Hand-over after the visit to the rental firm

They rent handling machines to hatcheries and egg packers. They want a floor-mounted six-axis industrial robot arm with a gripper that takes egg trays and pushes them into trolleys. Renters knock the machines about, and each one moves site several times a year. We plan 400 a year.

**Work**
- 150 kg at the flange, gripper included, at 2,710 mm reach to the wrist centre. They also hang their own tools on it: load centre up to 300 mm in front of the flange and 150 mm off its axis.
- At least 330° of turn about the base. Base, shoulder and elbow at 90°/s or more, wrist axes at 150°/s or more.
- Trays are 507 mm wide with a rim 20 mm deep, and weigh up to 15 kg full. Push them at least 550 mm.
- No gripper movement may press with more than 200 N.

**Fits**
- Tool face to ISO 9409-1-125-6-M10.
- Concrete floor, at most 1.0 x 1.6 m including the sockets.
- At most 1,600 kg complete with gripper and floor fixing, for their forklift.
- The control cabinet comes from our drives supplier: 400 V, three outputs of up to 30 A and three of 10 A. Site air is 6 bar.

**Rules and care**
- End stops of the three main axes to ISO 10218-1: they hold full load at full speed and reach without the brakes.
- 10 to 35 °C, dust and fluff, wiped with mild disinfectant, not hosed.
- A replacement arm must go back on the same spot without new teaching. A motor must be changeable on site without taking the arm apart.

**Price:** middle of the market. They'll pay for less downtime, not for finish.

**Our means:** machining, sheet metal, welding and paint in house; outside suppliers for castings in any metal, forgings, gears, heat treatment, plastics, rubber, springs, electronics and drives.

**Design reasoning**

## What the load does to each joint

I split the reach into 410 mm from base axis to shoulder, a 1,000 mm link arm and a 1,300 mm forearm set 55 mm off the elbow: 410 + 1,000 + √(1,300² + 55²) = 2,711 mm. The flange is 210 mm past the wrist centre, so with the wrist straight the load centre is 2.81 m from the shoulder.

With estimated link masses, the shoulder (A2) carries at full stretch:

- load: 150 x 9.81 x 2.81 = 4.1 kN m
- wrist, 75 kg at 2.3 m: 1.7
- forearm with motors, 195 kg at 1.1 m: 2.1
- link arm, 100 kg at 0.5 m: 0.5
- hoses and small parts: 0.2

That is 8.6 kN m. The worst wrist lever is √(0.51² + 0.15²) = 0.53 m, or 0.78 kN m.

## Choices that set the layout

| Question | Taken | Rejected, and why |
|---|---|---|
| Shoulder weight | gas-and-oil counterbalance | None: 8.6 kN m exceeds the reducer's rated 7.0. Coil spring: 22.8 kN mean over 294 mm is 6.7 kJ, at about 1.1 J/cm³ some 48 kg of wire or more; the whole cylinder is about 30 kg |
| Wrist motors | behind the elbow | In the wrist, 33 kg at 2.3 m puts 0.74 kN m on A2; here it is about 0.22, and they balance the forearm |
| Main end stops | buffer on a folding steel tube | A rubber buffer of this size takes some 50 J; A1 brings 5.8 kJ |
| A1 stop | loose ring with a tooth | Fixed dog: two 136 mm stops at 301 mm radius use 52°, dog, lug and overrun some 17° more. About 290° is left |
| Link arm | aluminium | In iron, 100 kg becomes 263 kg, which uses most of the mass in hand |

## Six drives

Bought cycloidal reducers carry the joints on their own main bearings; A5 has a ball bearing on its other side too. Motors turn at up to 4,500 rpm, which sets the ratios. Motor torque is at standstill, through the gears at 80%.

| Axis | Needs, kN m | Reducer rated | Motor holds | Ratio | Speed |
|---|---|---|---|---|---|
| A1 | acceleration only | 7.0 | 7.4 | 257 | 105°/s |
| A2 | 8.6 - 6.4 = 2.2 at full stretch; 3.9 with the link upright; about 5.4 with it leaned right back | 7.0 | 7.3 | 253 | 105°/s |
| A3 | 2.7 load + 1.0 wrist + 0.2 arm = 3.9 | 4.9 | 5.1 | 236 | 100°/s |
| A4 | 0.8 | 1.1 | 1.37 | 156 | 170°/s |
| A5 | 0.8 | 1.225 | 1.37 | 156 | 170°/s |
| A6 | 150 x 9.81 x 0.15 = 0.22 | 0.6 | 0.98 | 111 | 238°/s |

A1 swings about 3,475 kg m² with its rotor (estimate). The reducer's peak of 17.5 kN m gives 5 rad/s², so full speed takes at least 0.36 s.

## Counterbalance

A 56 mm bore with a 40 mm rod has 1,206 mm² on the rod side. At 218 bar it pulls 26 kN, 244 mm from the shoulder axis with the link level: 6.4 kN m. With the link upright the rod points through the axis and gives nothing. Load, wrist and forearm then leave A2 with 3.9 kN m. The worst case is the link leaned right back with the forearm forward: the weights nearly cancel, and the cylinder's 22 kN x 0.245 m = 5.4 kN m is left, still within the reducer's rating. Two 0.75 l accumulators sit above and beside the barrel, out of the hoses' way.

## Three shafts to the wrist

Three concentric tubes run through the forearm, with splines at both ends. A4 and A5 are belt-driven from motors on slides that tension the belts; the A6 motor drives directly. The 786 mm inner tube whirls at about 7,100 rpm and runs at 4,400.

In the fork, mitre gears and 25 mm belts carry A5 and A6 outward. At A5's peak the belt pulls (3,060 / 156) / 0.0318 = 620 N and bears 700.

## Stopping without brakes

Each main stop is a 44 mm buffer on a mild-steel tube of 36 mm bore. The buffer takes slow overruns; in a crash the tube folds over 70% of its length.

| | Energy, kJ | Wall x length, mm | Mean force, kN (estimate) | Takes, kJ |
|---|---|---|---|---|
| A1 | 5.8 | 2.5 x 110 | 82 | 6.3 |
| A2 | 4.5 | 3 x 65 | 112 | 5.1 |
| A3 | 2.2 | 2.25 x 55 | 69 | 2.7 |

A3's tube is 55 mm long and takes 69 kN x 0.7 x 55 mm = 2.7 kJ. One of 45 mm would take 2.2 kJ, no more than the crash brings, and on an estimated force. The extra 10 mm costs 3° of elbow travel at one end (10 mm at 191 mm radius) and 4° at the other, where the stud needs metal behind it. The elbow keeps 267°.

## Holding and pushing a tray

Two grooved strips take the rim. Open, their faces stand 525 mm apart for the 507 mm tray. A hinged finger drops behind the tray and a rodless cylinder pushes it 630 mm. All pistons are 25 mm: at 6 bar they would press with 295 N, so a regulator gives 3 bar and 147 N.

## Materials and processes at 400 a year

| Pieces | Material | Process | What it asks of the shape |
|---|---|---|---|
| Base, column | ductile iron | sand cast, machined | draft, cores, risers at the heavy stop lugs |
| Link arm, forearm, extension, fork, swing housing, belt covers | aluminium A356 | sand cast, machined | core openings; chills or risers at thick bosses |
| Connector box, motor guard | aluminium A356 | sand cast, machined | draft, faced seats |
| Floor plate, stop ring | S235, S355 | flame cut | machined holes and bore |
| Clamp rings, motor slides | S355 | laser cut | flat |
| Covers, brackets, guards | steel sheet | laser cut, bent or rolled | bend radii |
| Pinions; centre gear | 16MnCr5; 42CrMo4 | turned, hobbed, hardened | run-out for the hob |
| Hubs, wrist shafts | C45 | turned, splined or key-seated; bearing seats ground | hardened seal tracks on the wrist shafts |
| Drive tubes | S355 | sawn tube, splined | standard tube sizes |
| Counterbalance barrel, eye, head | S355 | sawn or milled, welded | weld edges |
| Gland, piston | ductile iron | turned bar | closed seal grooves |
| Tool flange, stop dog | 42CrMo4 | turned; milled | - |
| Crush tubes | S235 | turned, normalised bar | even wall |
| Gripper plate, finger | 6061-T6 | milled plate | open outlines |
| Jaws, shelf | stainless 304 | laser cut, bent | 3 mm sheet |
| Strips, pad | acetal | milled plate | straight cuts |

Motors, reducers, mitre gears, pulleys, belts, bearings, seals, accumulators and pneumatics are bought.

## Cables and hoses

Power, data and air enter a gasketed box behind the base, make a loose turn inside the base and rise through a 100 mm bore on the A1 axis. Braided or sheathed bundles follow the link arm's outer side under a steel guard. A hoop covers the wrist motors. A separate hose loops to a rotary feed-through at the flange.

## Assembly and site work

1. Bolt the A1 reducer under the column on the bench. Fit the end stops and stop ring, then join column and base.
2. Set the base on the floor plate; fit the A1 motor.
3. Fit the A2 reducer, link arm and motor, then the counterbalance with the link upright.
4. Add the forearm, built with its motors, then extension and drive tubes.
5. Slide the bench-built wrist's splines into the tubes.
6. Lay the cables, close the covers, fill the oil, set the zeros, mount the gripper.

Eight M24 bolts and two 20 mm pins, one in a slot, return an arm to its floor plate. The plate has holes for twelve M20 anchors, and the turntable has four M20 threads for fork pockets. Neither anchors nor pockets are in the model yet: before release the pockets must be drawn to suit the renters' forklift, and the anchors' pull in the concrete worked out for a crash into the stops. Gauge cartridges find each axis's zero. Motors come out outward with their pinion, pulley or hub. The arm must be propped and tied down first, as the brake leaves with the motor and the counterbalance can lift an empty arm. Renters can't be left to improvise that: before release the arm needs locking bars that hold shoulder and elbow both ways, at whatever angle a dead motor leaves them, against 5.4 and 3.9 kN m. The model has none. Still to be worked out are their section, where they hook onto column, link arm and forearm, and how they adjust over 146° of shoulder and 267° of elbow travel without lining up with the joint, where a bar holds nothing. Before a wrist motor comes out, the tool must come off and the bare flange be strapped up, or up to 0.8 kN m swings free. A2 and A3 must also be drained.

## Check against the brief

| Target | Verdict |
|---|---|
| 150 kg at 2,710 mm, offset load | reach met: 2,711 mm; joint torques within rating by calculation; tilting loads on the reducers' bearings to be confirmed with their supplier |
| 330° of base turn | met: 370° |
| 90 and 150°/s | met in a free swing, one axis at a time: 100 and 170°/s at least; with full load at full stretch, to be tested |
| 507 mm tray, 550 mm push | sizes met: 525 mm opening, 22 mm grooves for the 20 mm rim, 630 mm stroke; not shown with 15 kg in the tray: the hold on its rim, and the strips' friction against the pusher's 147 N, have to be worked out |
| 200 N | met: 147 N, or about 175 N where the jaw's own weight adds to it |
| Tool face | met: six M10 on 125 mm, 160 mm rim, 80 mm recess, 10 mm pin hole |
| 1.0 x 1.6 m | met: 0.84 x 1.43 m |
| 1,600 kg | met by estimate: 1,395 kg, which leaves 205 kg for fork pockets and anchors |
| Knocks, several moves a year | open: fork pockets to be drawn; hoop and cable guard to be tried against knocks |
| ISO 10218-1 stops | to be tested, A1 above all: 6.3 kJ against 5.8 is a thin reserve on an estimated force; A3 has 2.7 against 2.2. Tubes that fold more softly than estimated need a thicker wall |
| Cabinet outputs | met at standstill torque: 25, 25 and 19 A, wrist 8 A; the short peaks of 2.5 times to be agreed with the drives supplier |
| 6 bar site air | met: regulated down to 3 bar |
| 10 to 35 °C, dust, disinfectant | to be tested |
| Same spot, no new teaching | to be tested, once the pins' play and the spread in length from arm to arm are added up |
| Motor change on site | missed: motors come out with the arm whole, but its locking bars are still to be designed |
| Middle price | not costed: prices for castings, motors and reducers still to be got |

Trade-offs, and what they leave open:

- A crash uses up the tube and buffer. Lugs, gears and cables then need inspection.
- The A5 buffers stop only a slow overrun; the housing has no room for folding tubes. A4 and A6 have no stops, so only the controller keeps them in range. Its limits for all three wrist axes must be agreed with the drives supplier before release.
- The A5 motor also turns with A4, and the A6 motor with both, but each joint adds only 28 rpm: at full wrist speed they reach about 4,450 and 4,460 rpm, within their 4,500.
- With the outside hose fitted, A4 can't use its whole ±350°. The limit must be found on the first arm.
- The pusher stops 96 mm before the strips' end, so the arm backs off the last piece. The tray must rest on the trolley before the jaws open.
- Small shrink holes are possible in the link arm's outer rib and a corner of the motor guard. The first castings get X-rayed, and where holes show the foundry adds a chill or riser.

design.py (build123d, millimetres) builds the pieces and their assembly, and ends with product, the parts list, where each made piece names the folder of its shop programs. Its other words: bodies: what moves as one, the first standing still; joins: how the copies of a body hold; joints: a tree, each at 0 in the pose drawn; stops: copies that meet at the end of a range; loops: pins that close a linkage; couples: gears, screws, belts and cables; followers: pushed along until they touch; order: each copy with the way it comes from, and how far; show: about six seconds of the product at work; stands: false if it is held, hung or bolted down; mounted: what a wall, door or bench holds; pushed: stays until it is moved on; yearly: how many are made in a year; spec: the ratings, loads, sizes and flows of such a product; drives: what moves each axis; tools: tool points with their payload; harnesses: wires and cables with their ends, holds and runs, cut to length. Part 1 of 5:

FILE: design.py
"""Six-axis heavy robot arm, 150 kg at 2710 mm reach, with an egg-tray gripper."""
import functools
import math
from bisect import bisect
from collections import defaultdict, namedtuple
from contextlib import contextmanager
from itertools import accumulate

from build123d import *


# ---------------------------------------------------------------- axes
PLATE_T = 25.4
SHOULDER_OUT, SHOULDER_UP = 410, 865
LINK_LENGTH = 1000
A4_OFFSET, FOREARM_LENGTH = 55, 1300
FLANGE_OUT = 210
POSE = {"A1": 0, "A2": -95, "A3": 19, "A4": 6, "A5": 75, "A6": 0}  # A2 is upright at -90
TRAVEL = {"A1": (-185, 185), "A2": (-146, 0), "A3": (-115, 152), "A4": (-350, 350), "A5": (-125, 125), "A6": (-350, 350)}

BASE = Pos(0, 0, PLATE_T)
LINK = BASE * Pos(0, -SHOULDER_OUT, SHOULDER_UP) * Rot(POSE["A2"] + 90, 0, 0)
ARM = LINK * Pos(0, 0, LINK_LENGTH) * Rot(POSE["A3"], 0, 0)
ROOT = ARM * Pos(0, A4_OFFSET, FOREARM_LENGTH)
WRIST = ROOT * Rot(0, 0, POSE["A4"])
SWING = WRIST * Rot(POSE["A5"], 0, 0)
TOOL = SWING * Pos(0, 0, FLANGE_OUT)

# ---------------------------------------------------------------- features
CUT, COMMON = Mode.SUBTRACT, Mode.INTERSECT
HERE, FLIP = Location(), Rot(180, 0, 0)
PITCH = {3: 0.5, 4: 0.7, 5: 0.8, 6: 1, 8: 1.25, 10: 1.5, 12: 1.75, 16: 2, 20: 2.5, 24: 3}
CLEARANCE = {3: 3.4, 4: 4.5, 5: 5.5, 6: 6.6, 8: 9, 10: 11, 12: 13.5, 16: 17.5, 20: 22, 24: 25}
COUNTERBORE = {5: 10, 6: 11, 8: 14, 10: 17.5}
PILOT_PLAY = 0.06  # off each spigot
BEARING_GRIP, SLEEVE_GRIP, HOUSING_GRIP = 0.01, 0.015, 0.035  # k5 on shafts; N7 in small and in large bores
BOND_PLAY = 0.02  # in a turning shaft, a thin outer ring is set in retaining compound, and so keeps its running clearance
DOWEL_GRIP = 0.03  # off the hole that a pin is pressed into
LEAD_IN, O_RING_LEAD, MOUTH_SLOPE = 0.6, 2.5, math.tan(math.radians(30))
DRAFT = 1.5

Drilling = namedtuple("Drilling", "at d depth tap pitch tap_depth through reamed flat", defaults=(0, 0, 0, True, False, False))
# steps are (diameter, up to z), and an inner diameter of 0 is solid; leads: (diameter, z, across, along) of a long lead-in; grooves: (diameter, floor, from z, to z)
Round = namedtuple("Round", "start outer inner leads grooves", defaults=((), (), ()))
Mouth = namedtuple("Mouth", "at d depth", defaults=(1.2,))  # the 30 degree lead-in of a milled bore
Bolts = namedtuple("Bolts", "count circle size")
PinSlot = namedtuple("PinSlot", "at width depth")


def facing(way, x=0, y=0, z=0):
    """A place whose z axis points that way; on upright faces its y axis points up."""
    normal, across = {"+x": ((1, 0, 0), (0, 1, 0)), "-x": ((-1, 0, 0), (0, -1, 0)), "+y": ((0, 1, 0), (-1, 0, 0)),
                      "-y": ((0, -1, 0), (1, 0, 0)), "+z": ((0, 0, 1), (1, 0, 0)), "-z": ((0, 0, -1), (1, 0, 0))}[way]
    return Plane((x, y, z), across, normal).location


def up(z):
    return Pos(0, 0, z)


def spin(angle):
    return Rot(0, 0, angle)


def polar(radius, angle):
    return radius * math.cos(math.radians(angle)), radius * math.sin(math.radians(angle))


def ring(bolts, phase=0.5):
    return [polar(bolts.circle / 2, (k + phase) * 360 / bolts.count) for k in range(bolts.count)]


def grid(xs, ys):
    return [(x, y) for x in xs for y in ys]


def oblong(x0, x1, y0, y1, radius=0):
    return [(x0, y0, radius), (x1, y0, radius), (x1, y1, radius), (x0, y1, radius)]


def outline(corners):
    """A sketch through corners (x, y) or (x, y, radius)."""
    edges, joints = [], []
    for before, corner, after in zip([corners[-1], *corners], corners, [*corners[1:], corners[0]]):
        p, radius = Vector(*corner[:2]), corner[2] if len(corner) > 2 else 0
        if not radius:
            joints.append((p, p))
            continue
        a, b = (Vector(*before[:2]) - p).normalized(), (Vector(*after[:2]) - p).normalized()
        half = math.acos(a.dot(b)) / 2
        joints.append((p + a * radius / math.tan(half), p + b * radius / math.tan(half)))
        edges.append(Edge.make_three_point_arc(joints[-1][0], p + (a + b).normalized() * radius * (1 / math.sin(half) - 1), joints[-1][1]))
    edges += [Edge.make_line(a[1], b[0]) for a, b in zip(joints, [*joints[1:], joints[0]]) if (a[1] - b[0]).length > 1e-6]
    return Face(Wire(edges))


def circle(d, x=0, y=0):
    return Face(Wire.make_circle(d / 2, Plane((x, y, 0))))


def lobe(r0, r1, span):
    """A sketch round two circles, r0 at the origin and r1 at y = -span."""
    lean = math.degrees(math.asin((r0 - r1) / span))
    (x0, y0), (x1, y1) = polar(r0, -lean), polar(r1, -lean)
    return Face(Wire([Edge.make_three_point_arc((x0, y0), (0, r0), (-x0, y0)), Edge.make_line((-x0, y0), (-x1, y1 - span)),
                      Edge.make_three_point_arc((-x1, y1 - span), (0, -span - r1), (x1, y1 - span)), Edge.make_line((x1, y1 - span), (x0, y0))]))


def prism(sketch, z0, z1, at=HERE, mode=Mode.ADD, taper=0):
    face = outline(sketch) if isinstance(sketch, list) else sketch.face()
    face = face if face.normal_at().Z > 0 else -face
    extrude(at * up(z0) * face, amount=z1 - z0, taper=taper, mode=mode)


def disc(d, z0, z1, at=HERE, mode=Mode.ADD):
    prism(circle(d), z0, z1, at, mode)


def block(x0, x1, y0, y1, z0, z1, radius=0, at=HERE, mode=Mode.ADD):
    prism(oblong(x0, x1, y0, y1, radius), z0, z1, at, mode)


def spun(corners, at=HERE, mode=Mode.ADD):
    """Revolves corners (r, z) or (r, z, radius) about the z axis of a place."""
    revolve(at * Plane.XZ.location * outline(corners), Axis(at.position, Plane(at).z_dir), mode=mode)


def contour(start, steps, side, leads=()):
    """Points (r, z) along turned steps, each outside corner chamfered; side is 1 on a shaft and -1 in a bore."""
    points, z0 = [], start
    for k, (d, z1) in enumerate(steps):
        ends = []
        for other, z, way in ((k - 1, z0, 1), (k + 1, z1, -1)):
            rise = side * (d - steps[other][0]) / 2 if 0 <= other < len(steps) else math.inf
            c = min(LEAD_IN, rise / 2) if d else 0
            across, along = next((lead[2:] for lead in leads if lead[:2] == (d, z)), (c, c))
            ends.append(([(d / 2 - side * across, z), (d / 2, z + way * along)] if c > 0 else [(d / 2, z)])[::way])
        points, z0 = points + ends[0] + ends[1], z1
    return points


def turned(shape, at=HERE, mode=Mode.ADD):
    inner = shape.inner or [(0, shape.outer[-1][1])]
    spun(contour(shape.start, shape.outer, 1, shape.leads) + contour(shape.start, inner, -1, shape.leads)[::-1], at, mode)
    for d, floor, z0, z1 in shape.grooves:
        spun(oblong(d / 2, floor / 2, z0, z1), at, CUT)


def lead_in(mouths):
    for at, d, depth in mouths:
        spun([(d / 2 - MOUTH_SLOPE, 0), (d / 2 + depth * MOUTH_SLOPE, 0), (d / 2 - MOUTH_SLOPE, -depth - 1)], at, CUT)


def bored(face, points, d, depth, through=True, reamed=False):
    return [Drilling(face * Pos(*p), d, depth, through=through, reamed=reamed) for p in points]


def cleared(face, points, size, depth):
    return bored(face, points, CLEARANCE[size], depth)


def counterbored(face, points, size, depth):
    return [Drilling(face * Pos(*p), COUNTERBORE[size], depth, flat=True) for p in points]


def tapped(face, points, size, depth, through=False, pitch=0):
    pitch = pitch or PITCH[size]
    return [Drilling(face * Pos(*p), round(size - pitch + 0.01, 1), depth + (0 if through else 2 * pitch), size, pitch, depth, through) for p in points]


def ports(places, size, depth, through=False, pitch=0):
    return [hole for at in places for hole in tapped(at, [(0, 0)], size, depth, through, pitch)]


def plug_ports(places, wall):
    return ports(places, 16, wall, True, 1.5)


# An axis is at its zero when the pin of its gauge cartridge sinks deepest into the notch of the next link
MASTERING = {"A1": 0, "A2": -90, "A3": 90, "A4": 0, "A5": 0, "A6": 0}
GAUGE_WALL, GAUGE_REACH = 18, 22  # from the cartridge's seat: through its lug, and to the notched face
DOWEL, SMALL_DOWEL = (10, 24), (6, 24)  # half of each stands out


def gauge_port(at, wall=GAUGE_WALL):
    return ports([at], 8, wall, True)


def notch(gauge):
    return bored(gauge * up(-GAUGE_REACH), [(0, 0)], 5, 0.5, False)


def dowel_holes(face, points, pin, tight):
    return bored(face, points, pin[0] - DOWEL_GRIP if tight else pin[0] + 0.02, pin[1] / 2 + (0 if tight else 1), False, True)


SLOT_PLAY, SLOT_FREE = 0.02, 1  # across a pin's slot, and each way along it


def pin_slot(face, point, pin, toward=(0, 0)):
    """A pin that only clocks a piece stands in a slot toward the pilot or the other pin, so that their distance may scatter."""
    return PinSlot(face * Pos(*point) * spin(math.degrees(math.atan2(point[1] - toward[1], point[0] - toward[0]))), pin[0] + SLOT_PLAY, pin[1] / 2 + 1)


def slot_outline(slot):
    return spin(90) * Pos(0, SLOT_FREE) * lobe(slot.width / 2, slot.width / 2, 2 * SLOT_FREE)


def cut_slots(slots):
    for slot in slots:
        prism(slot_outline(slot), -slot.depth, 0, slot.at, CUT)


def drill(holes):
    """Cuts holes down from their places; threads stand at the major diameter, and blind holes end in the drill's point."""
    tools = []
    for hole in holes:
        r = hole.d / 2
        side = [(hole.tap / 2, 0.5), (hole.tap / 2, -hole.tap_depth)] if hole.tap else [(r, 0.5), (r, -hole.depth)]
        if hole.tap and not hole.through:
            side += [(r, -hole.tap_depth), (r, -hole.depth)]
        tip = (0, -hole.depth - (0 if hole.through else 0.6 * r))
        tools.append(hole.at * Solid.revolve(Plane.XZ.location * outline([(0, 0.5), *side, tip]), 360, Axis.Z))
    add(tools, mode=CUT)


def section(z, x0, x1, y0, y1, fullness):
    """A rounded outline across z, in two halves that meet on the -x and +x sides; fullness 2 is an ellipse, 7 nearly square."""
    halves = []
    for side in (1, -1):
        turns = [k * math.pi / 400 for k in range(401)]
        fine = [Vector((x0 + x1) / 2 + (x1 - x0) / 2 * math.copysign(abs(math.cos(t)) ** (2 / fullness), math.cos(t)),
                       (y0 + y1) / 2 + side * (y1 - y0) / 2 * round(math.sin(t), 9) ** (2 / fullness), z) for t in turns]
        run = [0, *accumulate((b - a).length for a, b in zip(fine, fine[1:]))]
        spots = [(bisect(run, run[-1] * k / 16) - 1, run[-1] * k / 16) for k in range(1, 16)]
        points = [fine[0], *(fine[i] + (fine[i + 1] - fine[i]) * ((s - run[i]) / (run[i + 1] - run[i])) for i, s in spots), fine[-1]]
        ways = [Vector(0, way * side * run[-1] / 16, 0) for way in (1, -1)]
        halves.append(Edge.make_spline(points, ways, parameters=list(range(17)), scale=False))
    return Face(Wire(halves))


def sections(rows, count):
    """Sections at even steps, on curves that pass through the rows and never overshoot them."""
    steps = [math.hypot(b[0] - a[0], max(abs(v - u) for u, v in zip(a[1:5], b[1:5]))) for a, b in zip(rows, rows[1:])]
    rates = [[(v - u) / h for u, v in zip(a, b)] for a, b, h in zip(rows, rows[1:], steps)]
    slopes = [rates[0], *([2 * p * q / (p + q) if p * q > 0 else 0 for p, q in zip(a, b)] for a, b in zip(rates, rates[1:])), rates[-1]]
    out = []
    for i in range(count):
        s, k = i * sum(steps) / (count - 1), 0
        while k < len(steps) - 1 and s > steps[k]:
            s, k = s - steps[k], k + 1
        t, h = s / steps[k], steps[k]
        out.append(section(*((1 + 2 * t) * (1 - t) ** 2 * a + t * (1 - t) ** 2 * h * p + t * t * (3 - 2 * t) * b + t * t * (t - 1) * h * q
                             for a, b, p, q in zip(rows[k], rows[k + 1], slopes[k], slopes[k + 1]))))
    return out


def spur(module, teeth, backlash, tip=1, root=1.25):
    """The sketch of a 20 degree involute gear with a tooth on +x."""
    pitch_r, pressure = module * teeth / 2, math.radians(20)
    base_r, tip_r, root_r = pitch_r * math.cos(pressure), pitch_r + tip * module, pitch_r - root * module

    def half(r):
        roll = math.acos(min(base_r / r, 1))
        return math.degrees((math.pi * module / 2 - backlash) / (2 * pitch_r) + math.tan(pressure) - pressure - math.tan(roll) + roll)

    foot_r, edges = max(base_r, root_r), []
    for k in range(teeth):
        a = k * 360 / teeth
        for side in (-1, 1):
            edges.append(Edge.make_three_point_arc(*(polar(r, a + side * half(r)) for r in (foot_r, 0.6 * foot_r + 0.4 * tip_r, tip_r))))
            if foot_r > root_r:
                edges.append(Edge.make_line(polar(root_r, a + side * half(foot_r)), polar(foot_r, a + side * half(foot_r))))
        edges.append(Edge.make_line(polar(tip_r, a - half(tip_r)), polar(tip_r, a + half(tip_r))))
        edges.append(Edge.make_line(polar(root_r, a + half(foot_r)), polar(root_r, a + 360 / teeth - half(foot_r))))
    return Face(Wire(edges))


KEY_W, KEY_LENGTH, KEY_SINK, KEY_SEAT_W = 5, 18, 3, 4.98  # DIN 6885 A 5 x 5 x 18, in a P9 seat


def key_seat(d, z):
    prism(Pos(0, (KEY_LENGTH - KEY_W) / 2) * lobe(KEY_SEAT_W / 2, KEY_SEAT_W / 2, KEY_LENGTH - KEY_W), d / 2 - KEY_SINK, d / 2 + 1, facing("+x", z=z), CUT)


def keyway(width, reach, z0, z1):
    block(0, reach, -width / 2, width / 2, z0, z1, mode=CUT)


# ---------------------------------------------------------------- motors and reducers (bought)
Motor = namedtuple("Motor", "size length flange_t spigot bolts shaft shaft_length key")  # IEC 60072 flanges FF215 and FF130
MAIN_MOTOR = Motor(190, 290, 17, 180, Bolts(4, 215, 12), 32, 58, 10)
ELBOW_MOTOR = MAIN_MOTOR._replace(length=220)
WRIST_MOTOR = Motor(126, 195, 11, 110, Bolts(4, 130, 8), 24, 50, 8)
MOTOR_SPIGOT_H, MOTOR_KEY_RISE, MOTOR_KEY_END = 4, 3, 40


def motor_sockets(motor):
    """Mouth and diameter of the M40 or M23 power socket and of the M17 resolver socket."""
    y = motor.size / 2 + 22
    if motor is WRIST_MOTOR:
        return [(facing("+z", 16, y, 80 - motor.length), 26), (facing("+z", -16, y, 80 - motor.length), 20)]
    return [(facing("+x", 22, y + 6, 98 - motor.length), 40), (facing("+x", 30, y, 48 - motor.length), 20)]


def motor_shaft_holes(motor):
    return tapped(up(motor.shaft_length), [(0, 0)], 10, 24) if motor is not WRIST_MOTOR else []


def octagon(size, diagonal, radius):
    a, b = size / 2, diagonal / math.sqrt(2) - size / 2
    return [(x, y, radius) for x, y in ((a, -b), (a, b), (b, a), (-b, a), (-a, b), (-a, -b), (-b, -a), (b, -a))]


def make_motor_stator(motor):
    half, back, diagonal = motor.size / 2, -motor.length, motor.bolts.circle - 2 * motor.bolts.size
    with BuildPart() as part:
        block(-half, half, -half, half, -motor.flange_t, 0, 14)
        turned(Round(-1, [(motor.spigot - PILOT_PLAY, MOTOR_SPIGOT_H)], [(motor.shaft + 24, MOTOR_SPIGOT_H)]))
        prism(octagon(motor.size - 4, diagonal - 4, 6), back + 40, -1)
        prism(octagon(motor.size, diagonal, 6), -motor.flange_t - 22, -1)
        prism(octagon(motor.size, diagonal, 6), back + 32, back + 112)
        prism(octagon(motor.size - 14, diagonal - 14, 10), -33, -4, up(back) * FLIP, taper=10)
        disc(0.3 * motor.size, back, back + 6)
        for mouth, d in motor_sockets(motor):
            turned(Round(-42, [(d, 0)], [(0, -13), (d - 4, 0)]), mouth)
            disc(d - 9, -13, -1, mouth)
            x, y, z = (mouth * up(-29)).position
            block(x - 9, x + 9, half - 10, y, z - 11, z + 11)
        turned(Round(back + 10, [(52, back + 34), (0.7 * motor.size, back + 76), (motor.size / 2 + 2, -30), (motor.shaft + 8.06, 1)]), mode=CUT)
        drill(cleared(HERE, ring(motor.bolts), motor.bolts.size, motor.flange_t))
    return part.part


def make_motor_rotor(motor):
    back = -motor.length
    with BuildPart() as part:
        turned(Round(back + 13, [(16, back + 36), (motor.shaft, back + 77), (motor.size / 2, -30.1), (motor.shaft + 8, 0), (motor.shaft - 0.02, motor.shaft_length)]))
        block(0, motor.shaft / 2 + MOTOR_KEY_RISE, 0.02 - motor.key / 2, motor.key / 2 - 0.02, 8, MOTOR_KEY_END)
        if motor_shaft_holes(motor):
            drill(motor_shaft_holes(motor))
    return part.part


def make_motor_brake(motor):
    with BuildPart() as part:
        turned(Round(34 - motor.length, [(0.7 * motor.size, 76 - motor.length)], [(motor.shaft + 0.06, 76 - motor.length)]))
    return part.part


def make_motor_resolver(motor):
    with BuildPart() as part:
        turned(Round(10 - motor.length, [(52, 33 - motor.length)], [(16.6, 33 - motor.length)]))
    return part.part


# z = 0 is the flange's face on the motor side; the output face is at z = length; screws that pass through a carrier are sunk into it
Reducer = namedtuple("Reducer", "flange flange_t body spigot length case_bolts output output_bolts sleeve sink ratio")
A1_GEAR = Reducer(520, 40, 456, 12, 180, Bolts(16, 490, 16), 400, Bolts(16, 350, 16), 166, 0, 37.3)
A2_GEAR = Reducer(395, 38, 345, 15, 140, Bolts(24, 373, 12), 310, Bolts(18, 270, 16), 60, 0, 253)
A3_GEAR = Reducer(325, 28, 276, 15, 115, Bolts(28, 304, 12), 244, Bolts(16, 190, 16), 60, 0, 236)
A4_GEAR = Reducer(222, 18, 180, 6, 85, Bolts(12, 204, 8), 156, Bolts(12, 116, 10), 70, 10, 156)
A5_GEAR = Reducer(189, 18, 154, 2, 72, Bolts(12, 173, 8), 130, Bolts(12, 98, 10), 40, 9, 156)
A6_GEAR = Reducer(170, 16, 136, 6, 72, Bolts(12, 154, 8), 116, Bolts(12, 98, 8), 40, 0, 111)
OUTPUT_PILOT, OUTPUT_NOSE = 6, 8
A3_OIL_WAYS, FACE_RING_D, FACE_RING_CORD = [(0, -50), (0, 50)], 143, 3
O_RING_GROOVE = 0.8  # its depth, in cords
SUN_MODULE, SUN_TEETH, SUN_WIDTH = 2, 18, 30
A1_MODULE, A1_PINION_TEETH, A1_WHEEL_TEETH, BACKLASH = 2.5, 18, 124, 0.12
A1_MOTOR_OFF = A1_MODULE * (A1_PINION_TEETH + A1_WHEEL_TEETH) / 2
WHEEL_BOLTS, A1_SLEEVE_OUT = Bolts(6, 146, 8), 18
A1_INPUT_HOLES = tapped(up(-A1_SLEEVE_OUT) * FLIP, ring(WHEEL_BOLTS), WHEEL_BOLTS.size, 18)
A1_DRAIN = facing("+x", A1_GEAR.body / 2, 0, A1_GEAR.length - 22)  # at the bottom of the oil
CARRIER_PIN = [(50, 0)]  # clocks the link arm on the A2 and A3 carriers
CASE_PINS = {A4_GEAR: [polar(102, 97.5)], A6_GEAR: [polar(77, -15)]}  # clock the cases that carry a zeroing notch
CASE_GAUGES = {A4_GEAR: facing("+y", 0, A4_GEAR.body / 2 + GAUGE_REACH, 69), A6_GEAR: facing("+x", A6_GEAR.flange / 2 + GAUGE_REACH, 0, A6_GEAR.flange_t / 2)}


def o_ring_cord(gear):
    return 3 if gear.spigot > 10 else 2


def case_phase(gear):
    return 0 if gear is A6_GEAR else 0.5


def case_holes(gear):
    holes = cleared(up(gear.flange_t), ring(gear.case_bolts, case_phase(gear)), gear.case_bolts.size, gear.flange_t)
    if gear is A1_GEAR:
        holes += plug_ports([A1_DRAIN], (gear.body - gear.output) / 2 + 1)
    if gear in CASE_PINS:
        holes += dowel_holes(FLIP, [(x, -y) for x, y in CASE_PINS[gear]], SMALL_DOWEL, True) + notch(CASE_GAUGES[gear])
    return holes


def face_groove(face):
    spun(oblong(FACE_RING_D / 2 - 2, FACE_RING_D / 2 + 2, -O_RING_GROOVE * FACE_RING_CORD, 0), face, CUT)


def carrier_holes(gear):
    bolts = gear.output_bolts
    if gear.sink:
        return cleared(up(gear.length), ring(bolts), bolts.size, gear.length) + counterbored(FLIP, ring(bolts), bolts.size, gear.sink)
    return tapped(up(gear.length), ring(bolts), bolts.size, 2 * bolts.size)


def carrier_steps(gear, play):
    """The carrier's two bearing races, with the pin ring's waist between them."""
    return [(gear.output + play, 0.3 * gear.length + play), (gear.output - 16 + play, 0.65 * gear.length - play), (gear.output + play, gear.length)]


def sleeve_steps(gear, play, end):
    return [(gear.sleeve + play, 20 - play), (gear.sleeve + 10 + play, 40 + play), (gear.sleeve + play, end)]


def make_reducer_case(gear):
    body, cord = gear.body - PILOT_PLAY, o_ring_cord(gear)
    with BuildPart() as part:
        turned(Round(-gear.spigot, [(body, 0), (gear.flange, gear.flange_t), (body, gear.length - OUTPUT_NOSE)]))
        turned(Round(-gear.spigot - 1, carrier_steps(gear, 0)), mode=CUT)
        if gear is A5_GEAR:
            face_groove(up(-gear.spigot) * FLIP)
        else:
            spun(oblong(gear.body / 2 - O_RING_GROOVE * cord, gear.body, -gear.spigot / 2 - 0.63 * cord, -gear.spigot / 2 + 0.63 * cord), mode=CUT)
        drill(case_holes(gear))
    return part.part


def make_reducer_carrier(gear):
    hollow = {A1_GEAR: [(CABLE_TUBE_D + 4, gear.length - TUBE_SEAL_SEAT), (TUBE_SEAL[1], gear.length)], A4_GEAR: [(56, gear.length)]}.get(gear, [(0, gear.length)])
    with BuildPart() as part:
        turned(Round(0, carrier_steps(gear, -PILOT_PLAY), sleeve_steps(gear, PILOT_PLAY, 62) + hollow))
        drill(carrier_holes(gear))
        if gear is A1_GEAR:
            drill(bored(A1_DRAIN, [(0, 0)], 10, (gear.body - CABLE_TUBE_D) / 2))
        if gear in (A2_GEAR, A3_GEAR):
            drill(dowel_holes(up(gear.length), CARRIER_PIN, DOWEL, True))
        if gear is A3_GEAR:
            drill(bored(up(gear.length), A3_OIL_WAYS, 10, gear.length))
            face_groove(up(gear.length))
    return part.part


def make_a1_input():
    with BuildPart() as part:
        turned(Round(-A1_SLEEVE_OUT, sleeve_steps(A1_GEAR, -0.04, 60), [(126, 60)]))
        drill(A1_INPUT_HOLES)
    return part.part


def make_splined_input(gear):
    with BuildPart() as part:
        turned(Round(-10, sleeve_steps(gear, 0, 60)))
        prism(spur(SUN_MODULE, SUN_TEETH, -0.1, 1.2, 1), -10, 40, mode=CUT)
    return part.part


def make_a4_input():
    with BuildPart() as part:
        turned(Round(-A4_GEAR.spigot, sleeve_steps(A4_GEAR, 0, 60), [(A4_SHAFT_D, 60)]))
        keyway(KEY_W, A4_SHAFT_D / 2 + 2.3, -A4_GEAR.spigot, 60)
    return part.part


def make_stub_input(gear, collar, shoulder, end, key_at):
    with BuildPart() as part:
        turned(Round(-end, [(SHAFT_D - 0.02, -shoulder), (collar, 0), *sleeve_steps(gear, 0, 60)]))
        key_seat(SHAFT_D, -key_at)
    return part.part


# ---------------------------------------------------------------- end stops of the main axes
# A buffer on a soft steel tube: the buffer takes a slow overrun; at full speed and load the tube's wall folds up, and both are then replaced
BUFFER, OVERTRAVEL = (44, 10, 10), 2  # diameter, height, stud; every buffer stands this many degrees past the end of travel
BUFFER_FLAT_R = 16.5  # of its face, inside the rounded edge
CrushTube = namedtuple("CrushTube", "wall length lean")  # its foot leans in toward the joint, so that it is pushed square when half folded
CRUSH_TUBES = {"A1": CrushTube(2.5, 110, 7), "A2": CrushTube(3, 65, 5), "A3": CrushTube(2.25, 55, 5)}
CRUSH_BORE, CRUSH_FLOOR, CRUSH_COLLAR, CRUSH_CAP_T = 36, 4, 6, 6
CRUSH_STUD, CRUSH_STUD_LENGTH, CRUSH_RELIEF = 10, 20, (7.7, 3)
CRUSH_CAP = Round(-CRUSH_COLLAR, [(CRUSH_BORE + 0.04, 0), (BUFFER[0], CRUSH_CAP_T)])
CRUSH_CAP_HOLES = ports([up(CRUSH_CAP_T)], BUFFER[2], CRUSH_CAP_T + CRUSH_COLLAR, True)


def crush_mouth(axis):
    return CRUSH_FLOOR + CRUSH_TUBES[axis].length + CRUSH_COLLAR


def crush_tube(axis):
    """z = 0 lies on the lug that its stud is screwed into."""
    (relief, width), mouth = CRUSH_RELIEF, crush_mouth(axis)
    return Round(-CRUSH_STUD_LENGTH, [(CRUSH_STUD, -width), (relief, 0), (CRUSH_BORE + 2 * CRUSH_TUBES[axis].wall, mouth - CRUSH_COLLAR), (BUFFER[0], mouth)],
                 [(0, CRUSH_FLOOR), (CRUSH_BORE, mouth)], [(CRUSH_STUD, -CRUSH_STUD_LENGTH, 1, 1)])


def buffer_seat(axis, struck):
    """The lug's face under a stop. At struck the buffer's inner edge is met, from +z; y points away from the axis."""
    return struck * Pos(0, -BUFFER_FLAT_R) * Rot(-CRUSH_TUBES[axis].lean, 0, 0) * Pos(0, BUFFER_FLAT_R, -BUFFER[1] - CRUSH_CAP_T - crush_mouth(axis))


def stud_holes(seats):
    return ports(seats, CRUSH_STUD, CRUSH_STUD_LENGTH + 3)


def make_a1_crush_tube():
    return make_round(crush_tube("A1"))


def make_a2_crush_tube():
    return make_round(crush_tube("A2"))


def make_a3_crush_tube():
    return make_round(crush_tube("A3"))


def make_crush_cap():
    return make_round(CRUSH_CAP, CRUSH_CAP_HOLES)


# ---------------------------------------------------------------- base
PLATE_OUTLINE = [(-420, -800, 10), (420, -800, 10), (420, 225, 10), (130, 540, 10), (-130, 540, 10), (-420, 225, 10)]
PLATE_CHAMFER = 1.5
FOOT_H, FOOT_ANGLES = 56, (45, 135, 225, 315)
PLATE_ANCHORS = [polar(436, a + side * 19) for a in FOOT_ANGLES for side in (-1, 1)] + grid((-370, 370), (-740, -490))  # M20, on both sides of each foot and in front
FOOT_BOLTS = [tuple((spin(a) * Pos(398, y)).position)[:2] for a in FOOT_ANGLES for y in (-52, 52)]
FOOT_PINS = [polar(405, a) for a in FOOT_ANGLES[::2]]
PLATE_HOLES = tapped(up(PLATE_T), FOOT_BOLTS, 24, PLATE_T, True) + bored(up(PLATE_T), FOOT_PINS, 20 - DOWEL_GRIP, PLATE_T, reamed=True) + cleared(up(PLATE_T), PLATE_ANCHORS, 20, PLATE_T)

A1_SEAT_Z = 440
BASE_TOP = A1_SEAT_Z - A1_GEAR.length
BASE_TOP_T, BASE_BORE, LEDGE_Z = 30, 270, 104
DRUM_R, DRUM_T, DRUM_TOP, DRUM_SPAN = 333, 1.52, 474, 179.6
DRUM_SCREW_Z, DRUM_SCREW_ANGLES = 122, (-75, -25, 25, 75)
BOX_AT = facing("+y", y=408, z=130)
BOX_BOLTS, EARTH_AT, EARTH_COLLAR = grid((-96, 96), (-95, -45)), (96, -70), 10
CABLE_WINDOW = oblong(-70, 70, 22, 90, 12)
SIDE_WINDOW = oblong(-96, 96, 40, 78, 10)
DRUM_SCREWS = [spin(half + a) * facing("+x", DRUM_R, 0, DRUM_SCREW_Z) for half in (0, 180) for a in DRUM_SCREW_ANGLES]
# A1 turns more than once, so its stop trails: a dog under the column takes a ring along until the ring's tooth meets a buffer
NECK_D, STOP_RING_Z, STOP_RING_T, STOP_RING_D, STOP_RING_BORE, TOOTH_R, TOOTH_ANGLE = 424, 248, 19.05, 453, 424.4, 319, 20
DOG_X, DOG_T, DOG_HALF, DOG_HEAD_H, DOG_TOE = 229, 41.275, 20, 65, 105
DOG_AT, DOG_SCREWS = up(A1_SEAT_Z - A1_GEAR.flange_t) * spin(-90), [ring(A1_GEAR.case_bolts)[k] for k in (0, -1)]
DOG_SIDE = [(DOG_HALF, STOP_RING_Z + 1 - DOG_AT.position.Z, 2), (DOG_HALF, -124, 40), (30, -80, 40), (30, -DOG_HEAD_H, 5.5), (DOG_TOE, -DOG_HEAD_H, 3), (DOG_TOE, 0, 1)]
DOG_OUTLINE = DOG_SIDE + [(-y, z, r) for y, z, r in DOG_SIDE[::-1]]
DOG_HOLES = cleared(HERE, DOG_SCREWS, 16, DOG_HEAD_H)
STOP_RING_AT, STOP_RING_TRAVEL = up(STOP_RING_Z) * spin(90), TRAVEL["A1"][1] + OVERTRAVEL - 180 + TOOTH_ANGLE
A1_STOP_R, POST_TOP = 301, 281
A1_BUFFERS = [buffer_seat("A1", STOP_RING_AT * spin(way * (STOP_RING_TRAVEL + TOOTH_ANGLE)) * facing(side, A1_STOP_R, -way * DOG_HALF, STOP_RING_T / 2) * spin(-90 * way))
              for way, side in ((-1, "+y"), (1, "-y"))]
ZERO_POST_AT, ZERO_POST_FOOT = Pos(*polar(304, 13), POST_TOP), (16, 20)
A1_HEADS, A1_HEADS_D = up(BASE_TOP - BASE_TOP_T) * FLIP, 380
BASE_MOUTHS = [Mouth(up(BASE_TOP + OUTPUT_PILOT), A1_GEAR.output)]
FOOT_PIN_BORE, FOOT_SLOT_DEPTH = 20.1, 28
BASE_SLOTS = [PinSlot(Pos(*FOOT_PINS[1]) * spin(FOOT_ANGLES[2]) * FLIP, FOOT_PIN_BORE, FOOT_SLOT_DEPTH)]  # the second pin stands in a slot under its sight hole
BASE_HOLES = (cleared(up(FOOT_H), FOOT_BOLTS, 24, FOOT_H) + bored(up(FOOT_H), FOOT_PINS[:1], FOOT_PIN_BORE, FOOT_H, reamed=True) + bored(up(FOOT_H), FOOT_PINS[1:], 19, FOOT_H - FOOT_SLOT_DEPTH)
              + cleared(up(BASE_TOP), ring(A1_GEAR.output_bolts), 16, BASE_TOP_T) + tapped(BOX_AT, [*BOX_BOLTS, EARTH_AT], 8, 18)
              + [hole for at in DRUM_SCREWS for hole in tapped(at, [(0, 0)], 6, 16, True)] + stud_holes(A1_BUFFERS)
              + bored(ZERO_POST_AT, [(0, 0)], ZERO_POST_FOOT[0], ZERO_POST_FOOT[1] + 2, False, True))


def make_floor_plate():
    with BuildPart() as part:
        prism(PLATE_OUTLINE, 0, PLATE_T)
        chamfer(part.edges().group_by(Axis.Z)[-1], PLATE_CHAMFER)
        drill(PLATE_HOLES)
    return part.part


@functools.cache
def base_casting():
    rim, under = BASE_TOP + OUTPUT_PILOT, BASE_TOP - BASE_TOP_T
    with BuildPart() as part:
        spun([(350, 0), (402, 0), (401, 30, 6), (368, 34, 6), (365, LEDGE_Z, 10), (DRUM_R, LEDGE_Z), (DRUM_R - 0.7, 138, 3), (320, 138, 3), (318, LEDGE_Z + 4, 4),
              (300, LEDGE_Z + 4, 6), (226, 214, 20), (225, STOP_RING_Z), (NECK_D / 2, STOP_RING_Z), (NECK_D / 2, rim), (A1_GEAR.output / 2, rim), (A1_GEAR.output / 2, BASE_TOP), (BASE_BORE / 2, BASE_TOP),
              (BASE_BORE / 2 + 1, under), (A1_HEADS_D / 2, under), (A1_HEADS_D / 2, under - 3), (198, under - 6), (292, LEDGE_Z - 13, 14), (347, LEDGE_Z - 15, 8)])
        for angle in FOOT_ANGLES:
            prism([(352, -92), (436, -88, 22), (436, 88, 22), (352, 92)], 0, FOOT_H, spin(angle), taper=DRAFT)
        for at in A1_BUFFERS:  # a post with a wall under the crush tube and a rib behind it
            side, foot, top = Plane(at).x_dir.Z, LEDGE_Z - at.position.Z, POST_TOP - at.position.Z
            wall = [(foot, -20), (foot, 195), (foot + 20, 195), (-36, 60, 40), (-36, 13, 16), (-20, -3), (-20, -20)]
            rib = [(foot, 0), (foot, -150), (foot + 10, -150), (10, -50), (10, 0)]
            prism([(z * side, *rest) for z, *rest in wall], -9, 19, at * facing("-y"))
            prism([(21, 0, 4), (-26, 0, 4), (-46, -62, 8), (-1, -62, 8)], *sorted((-62 * side, top * side)), at * facing("+x"))
            prism([(z * side, *rest) for z, *rest in rib], -12, 12, at * Pos(0, -4, -12) * Rot(-30, 0, 0) * facing("-y"))
        prism(oblong(-115, 115, 336, BOX_AT.position.Y), 0, LEDGE_Z - 3)
        prism(CABLE_WINDOW, 310, 420, facing("+y"), CUT)
        for way in ("+x", "-x", "-y"):
            prism(SIDE_WINDOW, 320, 420, facing(way), CUT)
    return part.part


def make_base():
    with BuildPart() as part:
        add(base_casting())
        lead_in(BASE_MOUTHS)
        cut_slots(BASE_SLOTS)
        drill(BASE_HOLES)
    return part.part


def stop_ring_outline():
    """The ring and its tooth, whose flanks lie flat against the dog."""
    flank = [tuple((spin(TOOTH_ANGLE) * Pos(x, -DOG_HALF)).position)[:2] for x in (NECK_D / 2, 2 * TOOTH_R)]
    return (circle(STOP_RING_D) + (outline(flank[::-1] + [(x, -y) for x, y in flank]) & circle(2 * TOOTH_R))).face()


def make_stop_ring():
    with BuildPart() as part:
        prism(stop_ring_outline(), 0, STOP_RING_T)
        disc(STOP_RING_BORE, 0, STOP_RING_T, mode=CUT)
    return part.part


def make_stop_dog():
    with BuildPart() as part:
        prism(DOG_OUTLINE, DOG_X, DOG_X + DOG_T, facing("+x"))
        drill(DOG_HOLES)
    return part.part


def make_drum_half():
    with BuildPart() as part:
        revolve(spin(-DRUM_SPAN / 2) * Plane.XZ.location * outline(oblong(DRUM_R, DRUM_R + DRUM_T, LEDGE_Z + 0.5, DRUM_TOP)), Axis.Z, DRUM_SPAN)
        drill([hole for at in DRUM_SCREWS[:4] for hole in cleared(at * up(DRUM_T), [(0, 0)], 6, 3)])
    return part.part


# Connector box behind the base: z = 0 lies on the base's pad
BOX_W, BOX_LOW, BOX_HIGH, BOX_DEPTH, BOX_WALL = 290, -124, 130, 190, 7
BOX_HOSE_Y = -72
BOX_WINDOW = oblong(-56, 56, BOX_HOSE_Y - 23, BOX_HOSE_Y + 23, 6)
# A split cable entry seals the window and grips the three bundles; its grommets, one a cable, are drawn as three bores
ENTRY_AT, ENTRY_SIZE, ENTRY_BOLTS = Pos(0, BOX_HOSE_Y, BOX_WALL), (147, 33, 20), grid((-65, 65), (-16, 16))
BUNDLE_D = 30  # of either bundle of motor cables
ENTRY_BORES = {"Arm cables": (37, BUNDLE_D), "Column cables": (1, BUNDLE_D), "Tool supply": (-32, 14)}
LID_T, LID_BOLTS = 4.76, grid((-BOX_W / 2 + 6, BOX_W / 2 - 6), (BOX_LOW + 6, BOX_HIGH - 6))
LID_OUTLINE = oblong(-BOX_W / 2 - 5, BOX_W / 2 + 5, BOX_LOW - 5, BOX_HIGH + 5, 18)
BOARD_W, BOARD_H, BOARD_T, BOARD_Y, STANDOFF_H = 200, 100, 1.6, 66, 10
BOARD_BOLTS = grid((-BOARD_W / 2 + 5, 0, BOARD_W / 2 - 5), (-BOARD_H / 2 + 5, BOARD_H / 2 - 5))
RESOLVER_PLUGS, DATA_PLUG_AT = [(30 * k - 75, -36) for k in range(6)], (66, 42)
DATA_NETS = ["+24V", "GND", "RX+", "RX-", "TX+", "TX-"]
CLAMP_L, CLAMP_W, CLAMP_H, CLAMP_PLATE_T = 140, 30, 33, 2.28
CLAMP_BOLTS = [(-59, 0), (59, 0)]
MAIN_HOSE, THIN_HOSE = (-22, 54), (32, 28)  # place along the clamp, diameter
ANGLE_T, ANGLE_R = 4.76, 6
BOX_HOLES = (cleared(up(BOX_WALL), [*BOX_BOLTS, EARTH_AT], 8, BOX_WALL) + tapped(up(BOX_DEPTH), LID_BOLTS, 5, 14)
             + tapped(Pos(0, BOARD_Y, BOX_WALL), BOARD_BOLTS, 3, BOX_WALL, True) + tapped(ENTRY_AT, ENTRY_BOLTS, 5, BOX_WALL, True))
POWER_SOCKET_AT, DATA_SOCKET_AT, TOOL_SOCKET_AT, AIR_INLET_AT = (22, BOX_HOSE_Y), (112, -45), (-90, -45), (-70, -85)
POWER_CUTOUT, POWER_BOLTS = oblong(-56, 56, -17.5, 17.5, 3), grid((-65, 65), (-16, 16))  # heavy-duty bulkhead housing, size 24 B
# The wired inserts are screwed into the power socket from outside; board and plugs are reached through a service cover, so the lid stays on
SERVICE_WINDOW, SERVICE_OUTLINE, SERVICE_T, SERVICE_BOLTS = oblong(-104, 104, 0, 117, 10), oblong(-122, 122, -18, 135, 8), 3.04, grid((-113, 0, 113), (-9, 126))
GASKET_T, GASKET_STOP = 1.5, (5.3, 10, 1)  # foam, squeezed down to a washer at each screw
LID_HOLES = tapped(Pos(*POWER_SOCKET_AT, LID_T), POWER_BOLTS, 4, LID_T, True) + tapped(up(LID_T), SERVICE_BOLTS, 5, LID_T, True)
LID_PORTS = [(DATA_SOCKET_AT, 20), (TOOL_SOCKET_AT, 20), (AIR_INLET_AT, 16)]


@functools.cache
def connector_box_casting():
    inside = [(BOX_W / 2 - BOX_WALL, BOX_LOW + 22, 3), (BOX_W / 2 - BOX_WALL, BOX_HIGH - 22, 3), (BOX_W / 2 - 22, BOX_HIGH - 22, 10), (BOX_W / 2 - 22, BOX_HIGH - BOX_WALL, 3)]
    inside = [(BOX_W / 2 - 22, BOX_LOW + BOX_WALL, 3), (BOX_W / 2 - 22, BOX_LOW + 22, 10), *inside]
    with BuildPart() as part:
        prism(oblong(-BOX_W / 2, BOX_W / 2, BOX_LOW, BOX_HIGH, 13), 0, BOX_DEPTH, taper=-DRAFT)
        prism(inside + [(-x, y, r) for x, y, r in inside[::-1]], BOX_WALL, BOX_DEPTH + 1, mode=CUT, taper=-DRAFT)
        prism(BOX_WINDOW, -1, BOX_WALL + 1, mode=CUT, taper=-3)
    return part.part


def make_connector_box():
    with BuildPart() as part:
        add(connector_box_casting())
        drill(BOX_HOLES)
    return part.part


def make_connector_lid():
    with BuildPart() as part:
        prism(LID_OUTLINE, 0, LID_T)
        prism(POWER_CUTOUT, 0, LID_T, Pos(*POWER_SOCKET_AT), CUT)
        prism(SERVICE_WINDOW, 0, LID_T, mode=CUT)
        drill(cleared(up(LID_T), LID_BOLTS, 5, LID_T) + LID_HOLES + [hole for at, d in LID_PORTS for hole in bored(up(LID_T), [at], d + 0.4, LID_T)])
    return part.part


def make_service_cover():
    with BuildPart() as part:
        prism(SERVICE_OUTLINE, 0, SERVICE_T)
        drill(cleared(up(SERVICE_T), SERVICE_BOLTS, 5, SERVICE_T))
    return part.part


def make_gasket(outside, window, bolts):
    with BuildPart() as part:
        prism(outline(outside) - outline(window), 0, GASKET_T)
        drill(bored(up(GASKET_T), bolts, GASKET_STOP[1], GASKET_T))
    return part.part


def make_lid_gasket():
    return make_gasket(LID_OUTLINE, oblong(5 - BOX_W / 2, BOX_W / 2 - 5, BOX_LOW + 5, BOX_HIGH - 5, 34), LID_BOLTS)


def make_cover_gasket():
    return make_gasket(SERVICE_OUTLINE, SERVICE_WINDOW, SERVICE_BOLTS)


def resolver_nets(number):
    return ["EXC+", "EXC-", f"SIN{number}+", f"SIN{number}-", f"COS{number}+", f"COS{number}-", f"TEMP{number}", "GND", "SCREEN"]


def make_resolver_board():
    with BuildPart() as part:
        block(-BOARD_W / 2, BOARD_W / 2, -BOARD_H / 2, BOARD_H / 2, 0, BOARD_T)
        drill(bored(up(BOARD_T), BOARD_BOLTS, 3.2, BOARD_T))
    return part.part


def angle_section(foot, leg, t, radius):
    return [(0, 0, radius + t), (foot, 0), (foot, t), (t, t, radius), (t, leg), (0, leg)]


CLAMP_HOLES = cleared(up(CLAMP_H), CLAMP_BOLTS, 8, CLAMP_H)


def make_hose_clamp():
    with BuildPart() as part:
        block(-CLAMP_L / 2, CLAMP_L / 2, -CLAMP_W / 2, CLAMP_W / 2, 0, CLAMP_H)
        for x, d in (MAIN_HOSE, THIN_HOSE):
            disc(d, -CLAMP_W, CLAMP_W, facing("+y", x, 0, CLAMP_H), CUT)
        drill(CLAMP_HOLES)
    return part.part


def make_clamp_plate():
    with BuildPart() as part:
        block(-CLAMP_L / 2, CLAMP_L / 2, -CLAMP_W / 2, CLAMP_W / 2, 0, CLAMP_PLATE_T, 3)
        drill(cleared(up(CLAMP_PLATE_T), CLAMP_BOLTS, 8, CLAMP_PLATE_T))
    return part.part


# ---------------------------------------------------------------- rotating column
A2_SEAT_X, A2_MOTOR_X, BARREL_NEAR, BARREL_FAR, BARREL_R = -25, 70, -107, 170, 236
A2_RECESS_D, A2_MOTOR_RECESS_D = 408, 290
SHOULDER = facing("+x", 0, -SHOULDER_OUT, SHOULDER_UP)
A1_SEAT, A2_SEAT = facing("-z", z=A1_SEAT_Z), facing("-x", A2_SEAT_X, -SHOULDER_OUT, SHOULDER_UP)
TABLE_R, TABLE_Z, DECK_Z, GEAR_ROOM_Z, HUB_R = 410, 480, 508, 492, 266
A1_MOTOR_SEAT, A2_MOTOR_SEAT = Pos(0, A1_MOTOR_OFF, 565), SHOULDER * up(A2_MOTOR_X)
CABLE_TUBE_D, TUBE_BOLTS, TUBE_SEAT = 110, Bolts(4, 126, 5), up(DECK_Z + 4)

HUB_D, SEAL_D, SEAL_W = 45, 62, 8  # DIN 3760 A 45 x 62 x 8
TUBE_SEAL, TUBE_SEAL_SEAT = (CABLE_TUBE_D, 130, 12), 14  # DIN 3760 A 110 x 130 x 12
BALANCER_X, PIVOT_Y, PIVOT_Z, PIVOT_D, PIVOT_DEPTH = -215, 410, 815, 40, 60
PIVOT_SEAT = facing("-x", -172, PIVOT_Y, PIVOT_Z)
COLUMN_CLAMPS = [Pos(-165, -10, 567) * spin(90), Pos(-300, -160, 567) * spin(158)]
TUBE_CLIP, TUBE_CLIP_RISE = facing("-x", 128, -18, 572), 100  # on the web; it holds the cables of A1 and A2 upright over the tube
EYEBOLT_SEAT = Pos(0, -SHOULDER_OUT + 40, SHOULDER_UP + BARREL_R + 3)
A2_STOP_R, A2_STOP_X, A2_LUG_ANGLE, A2_LUG_T = 242, -135, 17, 56
A2_BUFFERS = [buffer_seat("A2", Pos(A2_STOP_X, -SHOULDER_OUT, SHOULDER_UP) * Rot(end + 90 + A2_LUG_ANGLE + OVERTRAVEL * way, 0, 0) * facing(side, 0, -way * A2_LUG_T / 2, A2_STOP_R))
              for end, way, side in zip(TRAVEL["A2"], (-1, 1), ("-y", "+y"))]
COLUMN_PLUGS = [Pos(75, -70, DECK_Z), A2_MOTOR_SEAT * Pos(0, 130), A2_MOTOR_SEAT * Pos(0, -168, -3)]  # A1 filler, A2 filler and drain
LEVEL_PLUG = facing("+x", HUB_R + 1, 0, 466)  # A1's oil stands half way up the centre gear
FORK_POCKET_BOLTS = grid((-226, 226), (-94, 94))  # M20, for the fork pockets that carry the robot; the eye bolt lifts the column alone
A2_NOTCH_R = 211
A2_GAUGE = Rot(-124, 0, 0) * Pos(A2_STOP_X, 0, A2_NOTCH_R + GAUGE_REACH)  # from the shoulder's axis
COLUMN_GAUGES = [up(DECK_Z - POST_TOP) * ZERO_POST_AT, Pos(0, -SHOULDER_OUT, SHOULDER_UP) * Rot(MASTERING["A2"] + 90, 0, 0) * A2_GAUGE]
ZERO_POST = Round(-ZERO_POST_FOOT[1], [(ZERO_POST_FOOT[0] + 0.04, 0), (20, DECK_Z - GAUGE_REACH - POST_TOP)])
ZERO_POST_HOLES = notch(up(DECK_Z - POST_TOP))
COLUMN_MOUTHS = [Mouth(A1_SEAT, A1_GEAR.body, O_RING_LEAD), Mouth(A2_SEAT, A2_GEAR.body, O_RING_LEAD), Mouth(A2_MOTOR_SEAT * up(-5), SEAL_D), Mouth(PIVOT_SEAT, PIVOT_D),
                 Mouth(A2_MOTOR_SEAT, MAIN_MOTOR.spigot)]  # the strut overhangs the A1 motor's pilot, which is entered on the spigot's own chamfer
COLUMN_HOLES = (tapped(A1_SEAT, ring(A1_GEAR.case_bolts), 16, 30) + tapped(A2_SEAT, ring(A2_GEAR.case_bolts), 12, 26)
                + tapped(A1_MOTOR_SEAT, ring(MAIN_MOTOR.bolts), 12, 22) + tapped(A2_MOTOR_SEAT, ring(MAIN_MOTOR.bolts), 12, 22)
                + tapped(TUBE_SEAT, ring(TUBE_BOLTS), 5, 12) + [hole for at in COLUMN_CLAMPS for hole in tapped(at, CLAMP_BOLTS, 8, 18)]
                + ports([TUBE_CLIP], 8, 14) + ports([EYEBOLT_SEAT], 16, 31) + stud_holes(A2_BUFFERS) + plug_ports(COLUMN_PLUGS, 22) + plug_ports([LEVEL_PLUG], 49)
                + tapped(up(DECK_Z), FORK_POCKET_BOLTS, 20, 30) + gauge_port(COLUMN_GAUGES[0], 20) + gauge_port(COLUMN_GAUGES[1]))


@functools.cache
def column_casting():
    seat_r, motor_z = A1_GEAR.body / 2, A1_MOTOR_SEAT.position.Z
    with BuildPart() as part:
        # the web that sweeps from the shoulder round the A1 motor; its upper shelf takes the counterbalance's pull
        prism([(150, -330), (150, 380, 200), (-120, 380), (-120, 364), (134, 364, 184), (134, -330)], DECK_Z - 4, 1100)
        for z0, z1, rear, end in ((620, 634, 376, -40), (790, 810, 450, -70)):
            prism([(140, -300), (215, -150, 200), (215, rear, 250), (end, rear), (end, 370), (140, 370, 178)], z0, z1)
        prism([(-400, 1080), (-250, 1050, 300), (230, 850, 200), (500, 845), (500, 1200), (-400, 1200)], -200, 300, facing("+x"), CUT)
        disc(96, 120, 170, facing("+x", 0, -45, 697), CUT)
        # turntable
        spun([(0, A1_SEAT_Z), (HUB_R, A1_SEAT_Z), (HUB_R + 1, TABLE_Z), (HUB_R + 9, TABLE_Z + 8), (TABLE_R - 26, TABLE_Z + 10), (TABLE_R - 18, TABLE_Z), (TABLE_R, TABLE_Z),
              (TABLE_R - 1, DECK_Z - 8, 8), (362, DECK_Z - 6, 6), (354, DECK_Z, 6), (0, DECK_Z)])
        # pedestal, toe and gusset
        prism([(-385, DECK_Z - 10), (-600, 672, 6), (-600, 690, 6), (-560, 700), (-400, 860), (-190, 860), (-125, DECK_Z - 10)], -98, 142, facing("+x"))
        prism([(-335, DECK_Z - 8), (-90, DECK_Z - 8), (-90, 570), (-335, DECK_Z + 4)], 226, 242, facing("-y"))
        # shoulder barrel
        spun([(0, BARREL_NEAR), (BARREL_R - 5, BARREL_NEAR, 6), (BARREL_R + 1, 0, 1200), (BARREL_R - 16, BARREL_FAR, 14), (0, BARREL_FAR)], SHOULDER)
        spun([(0, -45), (13, -20, 30), (20, 105, 16), (0, 105)], SHOULDER * Pos(*polar(BARREL_R - 10, 119)))
        disc(44, -20, 0, EYEBOLT_SEAT)
        # strut and boss of the counterbalance
        prism([(-215, 775), (250, 775, 90), (330, DECK_Z - 10), (378, DECK_Z - 10), (450, PIVOT_Z), (PIVOT_Y, PIVOT_Z + 45), (-215, 860)], -122, -102, facing("+x"))
        spun([(0, 0), (52, 0), (56, -120, 25), (0, -120)], PIVOT_SEAT)
        for at in A2_BUFFERS:  # a lug, and a rib on the barrel beside the crush tube
            side = Plane(at).x_dir.X
            prism([(-23 * side, -22, 8), (20 * side, -66), (96 * side, -66), (50 * side, 24, 20), (-23 * side, 24, 8)], -50, 0, at)
            prism([(-14, 110), (24, 0, 30), (24, -50, 20), (-116, -116), (-40, 0)], *sorted((32 * side, 62 * side)), at * facing("+x"))
        block(-98, 98, -98, 98, DECK_Z - 4 - motor_z, 0, 40, A1_MOTOR_SEAT)
        disc(144, -8, 0, TUBE_SEAT)
        spun([(0, 0), (13, 0), (16, -10), (0, -10)], TUBE_CLIP)
        for at in COLUMN_CLAMPS:
            for x, _ in CLAMP_BOLTS:
                spun([(0, 0), (13, 0), (16, -70), (0, -70)], at * Pos(x, 0))
        # hollows
        spun([(0, A1_SEAT_Z), (seat_r, A1_SEAT_Z), (seat_r, A1_SEAT_Z + 14), (seat_r - 8, A1_SEAT_Z + 14), (seat_r - 9, GEAR_ROOM_Z - 8), (seat_r - 17, GEAR_ROOM_Z), (0, GEAR_ROOM_Z)], mode=CUT)
        spun([(0, 0), (90, 0), (90, -5), (66, -5), (68, -80), (0, -80)], A1_MOTOR_SEAT, CUT)
        disc(CABLE_TUBE_D, -30, 0, TUBE_SEAT, CUT)
        disc(PIVOT_D - 6, -121, 0, PIVOT_SEAT, CUT)
        prism([(-112, DECK_Z), (-372, DECK_Z, 10), (-500, 612, 4), (-330, 622, 120), (-215, 720, 60), (-112, 720)], -82, 126, facing("+x"), CUT)
        spun([(0, BARREL_NEAR - 60), (221, BARREL_NEAR - 60), (221, BARREL_NEAR - 6), (A2_RECESS_D / 2 + 2, BARREL_NEAR - 1), (A2_RECESS_D / 2, A2_SEAT_X + 3), (A2_GEAR.flange / 2, A2_SEAT_X + 3),
              (A2_GEAR.flange / 2, A2_SEAT_X), (A2_GEAR.body / 2, A2_SEAT_X), (A2_GEAR.body / 2, A2_SEAT_X + 17),
              (166, A2_SEAT_X + 17), (166, 14), (200, 14), (208, 22), (208, A2_MOTOR_X - 30), (200, A2_MOTOR_X - 22), (25, A2_MOTOR_X - 22), (25, A2_MOTOR_X - 5 - SEAL_W),
              (SEAL_D / 2, A2_MOTOR_X - 5 - SEAL_W), (SEAL_D / 2, A2_MOTOR_X - 5), (90, A2_MOTOR_X - 5), (90, A2_MOTOR_X), (A2_MOTOR_RECESS_D / 2, A2_MOTOR_X),
              (A2_MOTOR_RECESS_D / 2, A2_MOTOR_X - 3), (198, A2_MOTOR_X - 3), (208, A2_MOTOR_X + 7), (202, BARREL_FAR - 34), (178, BARREL_FAR - 16), (180, BARREL_FAR + 1), (0, BARREL_FAR + 1)], SHOULDER, CUT)
        for bolt in ring(MAIN_MOTOR.bolts):  # bosses keep the motor's screws out of the oil
            disc(30, -35, -21, A2_MOTOR_SEAT * Pos(*bolt))
        block(-14, 44, -14, 14, -GAUGE_WALL, 0, 8, COLUMN_GAUGES[1])
    return part.part


def make_column():
    with BuildPart() as part:
        add(column_casting())
        disc(PIVOT_D, -PIVOT_DEPTH, 0, PIVOT_SEAT, CUT)
        lead_in(COLUMN_MOUTHS)
        drill(COLUMN_HOLES)
    return part.part


# The gears of the main axes
WHEEL_W, WHEEL_PILOT = 24, 4
CENTRE_GEAR = Round(0, [(A1_MODULE * (A1_WHEEL_TEETH + 2), WHEEL_W)], [(A1_GEAR.sleeve, WHEEL_PILOT), (126, WHEEL_W)])
CENTRE_GEAR_HOLES = cleared(up(WHEEL_W), ring(WHEEL_BOLTS), WHEEL_BOLTS.size, WHEEL_W)
TUBE_END, TUBE_BORE = -258, 100  # a 15 degree cone leads the tube through its seal, and both mouths are flared for the cables
CABLE_TUBE = Round(TUBE_END, [(CABLE_TUBE_D - PILOT_PLAY, 0), (138, 6)], [(TUBE_BORE, 6)], [(CABLE_TUBE_D - PILOT_PLAY, TUBE_END, 1.6, 6), (TUBE_BORE, TUBE_END, 2, 5), (TUBE_BORE, 6, 4, 8)])
CABLE_TUBE_HOLES = cleared(up(6), ring(TUBE_BOLTS), TUBE_BOLTS.size, 6)
PINION_MOUTH, PINION_KEYWAY = 2, MAIN_MOTOR.key + 0.08  # DIN 6885, D10


def pinion_blank(hub_end, neck, tip, length):
    """z = 0 is the motor's flange; a screw in the toothed end draws the pinion onto the shaft's end."""
    return Round(PINION_MOUTH, [(HUB_D, hub_end), (neck, length - SUN_WIDTH), (tip, length)], [(MAIN_MOTOR.shaft, MAIN_MOTOR.shaft_length), (11, length - 12), (17, length)])


A1_PINION = pinion_blank(65, 36, A1_MODULE * (A1_PINION_TEETH + 2), 112)
A2_PINION = pinion_blank(68, 30, SUN_MODULE * (SUN_TEETH + 2), 120)
A3_PINION = pinion_blank(126, 30, SUN_MODULE * (SUN_TEETH + 2), 174)


def make_centre_gear():
    with BuildPart() as part:
        turned(CENTRE_GEAR)
        prism(spur(A1_MODULE, A1_WHEEL_TEETH, BACKLASH, 1.1), -1, WHEEL_W + 1, mode=COMMON)
        drill(CENTRE_GEAR_HOLES)
    return part.part


def make_pinion(blank, module, teeth):
    end = blank.outer[-1][1]
    with BuildPart() as part:
        turned(blank)
        prism(circle(80) - spur(module, teeth, BACKLASH, 1.1), end - SUN_WIDTH, end, mode=CUT)
        keyway(PINION_KEYWAY, MAIN_MOTOR.shaft / 2 + MOTOR_KEY_RISE + 0.3, 0, MOTOR_KEY_END + 2)
    return part.part


def make_round(shape, holes=(), keys=(), slots=()):
    """A turned piece with its holes, key seats and pin slots."""
    with BuildPart() as part:
        turned(shape)
        cut_slots(slots)
        for d, z in keys:
            key_seat(d, z)
        if holes:
            drill(holes)
    return part.part


def make_cable_tube():
    return make_round(CABLE_TUBE, CABLE_TUBE_HOLES)


def make_zero_post():
    return make_round(ZERO_POST, ZERO_POST_HOLES)


def make_a1_pinion():
    return make_pinion(A1_PINION, A1_MODULE, A1_PINION_TEETH)


def make_a2_pinion():
    return make_pinion(A2_PINION, SUN_MODULE, SUN_TEETH)


def make_a3_pinion():
    return make_pinion(A3_PINION, SUN_MODULE, SUN_TEETH)
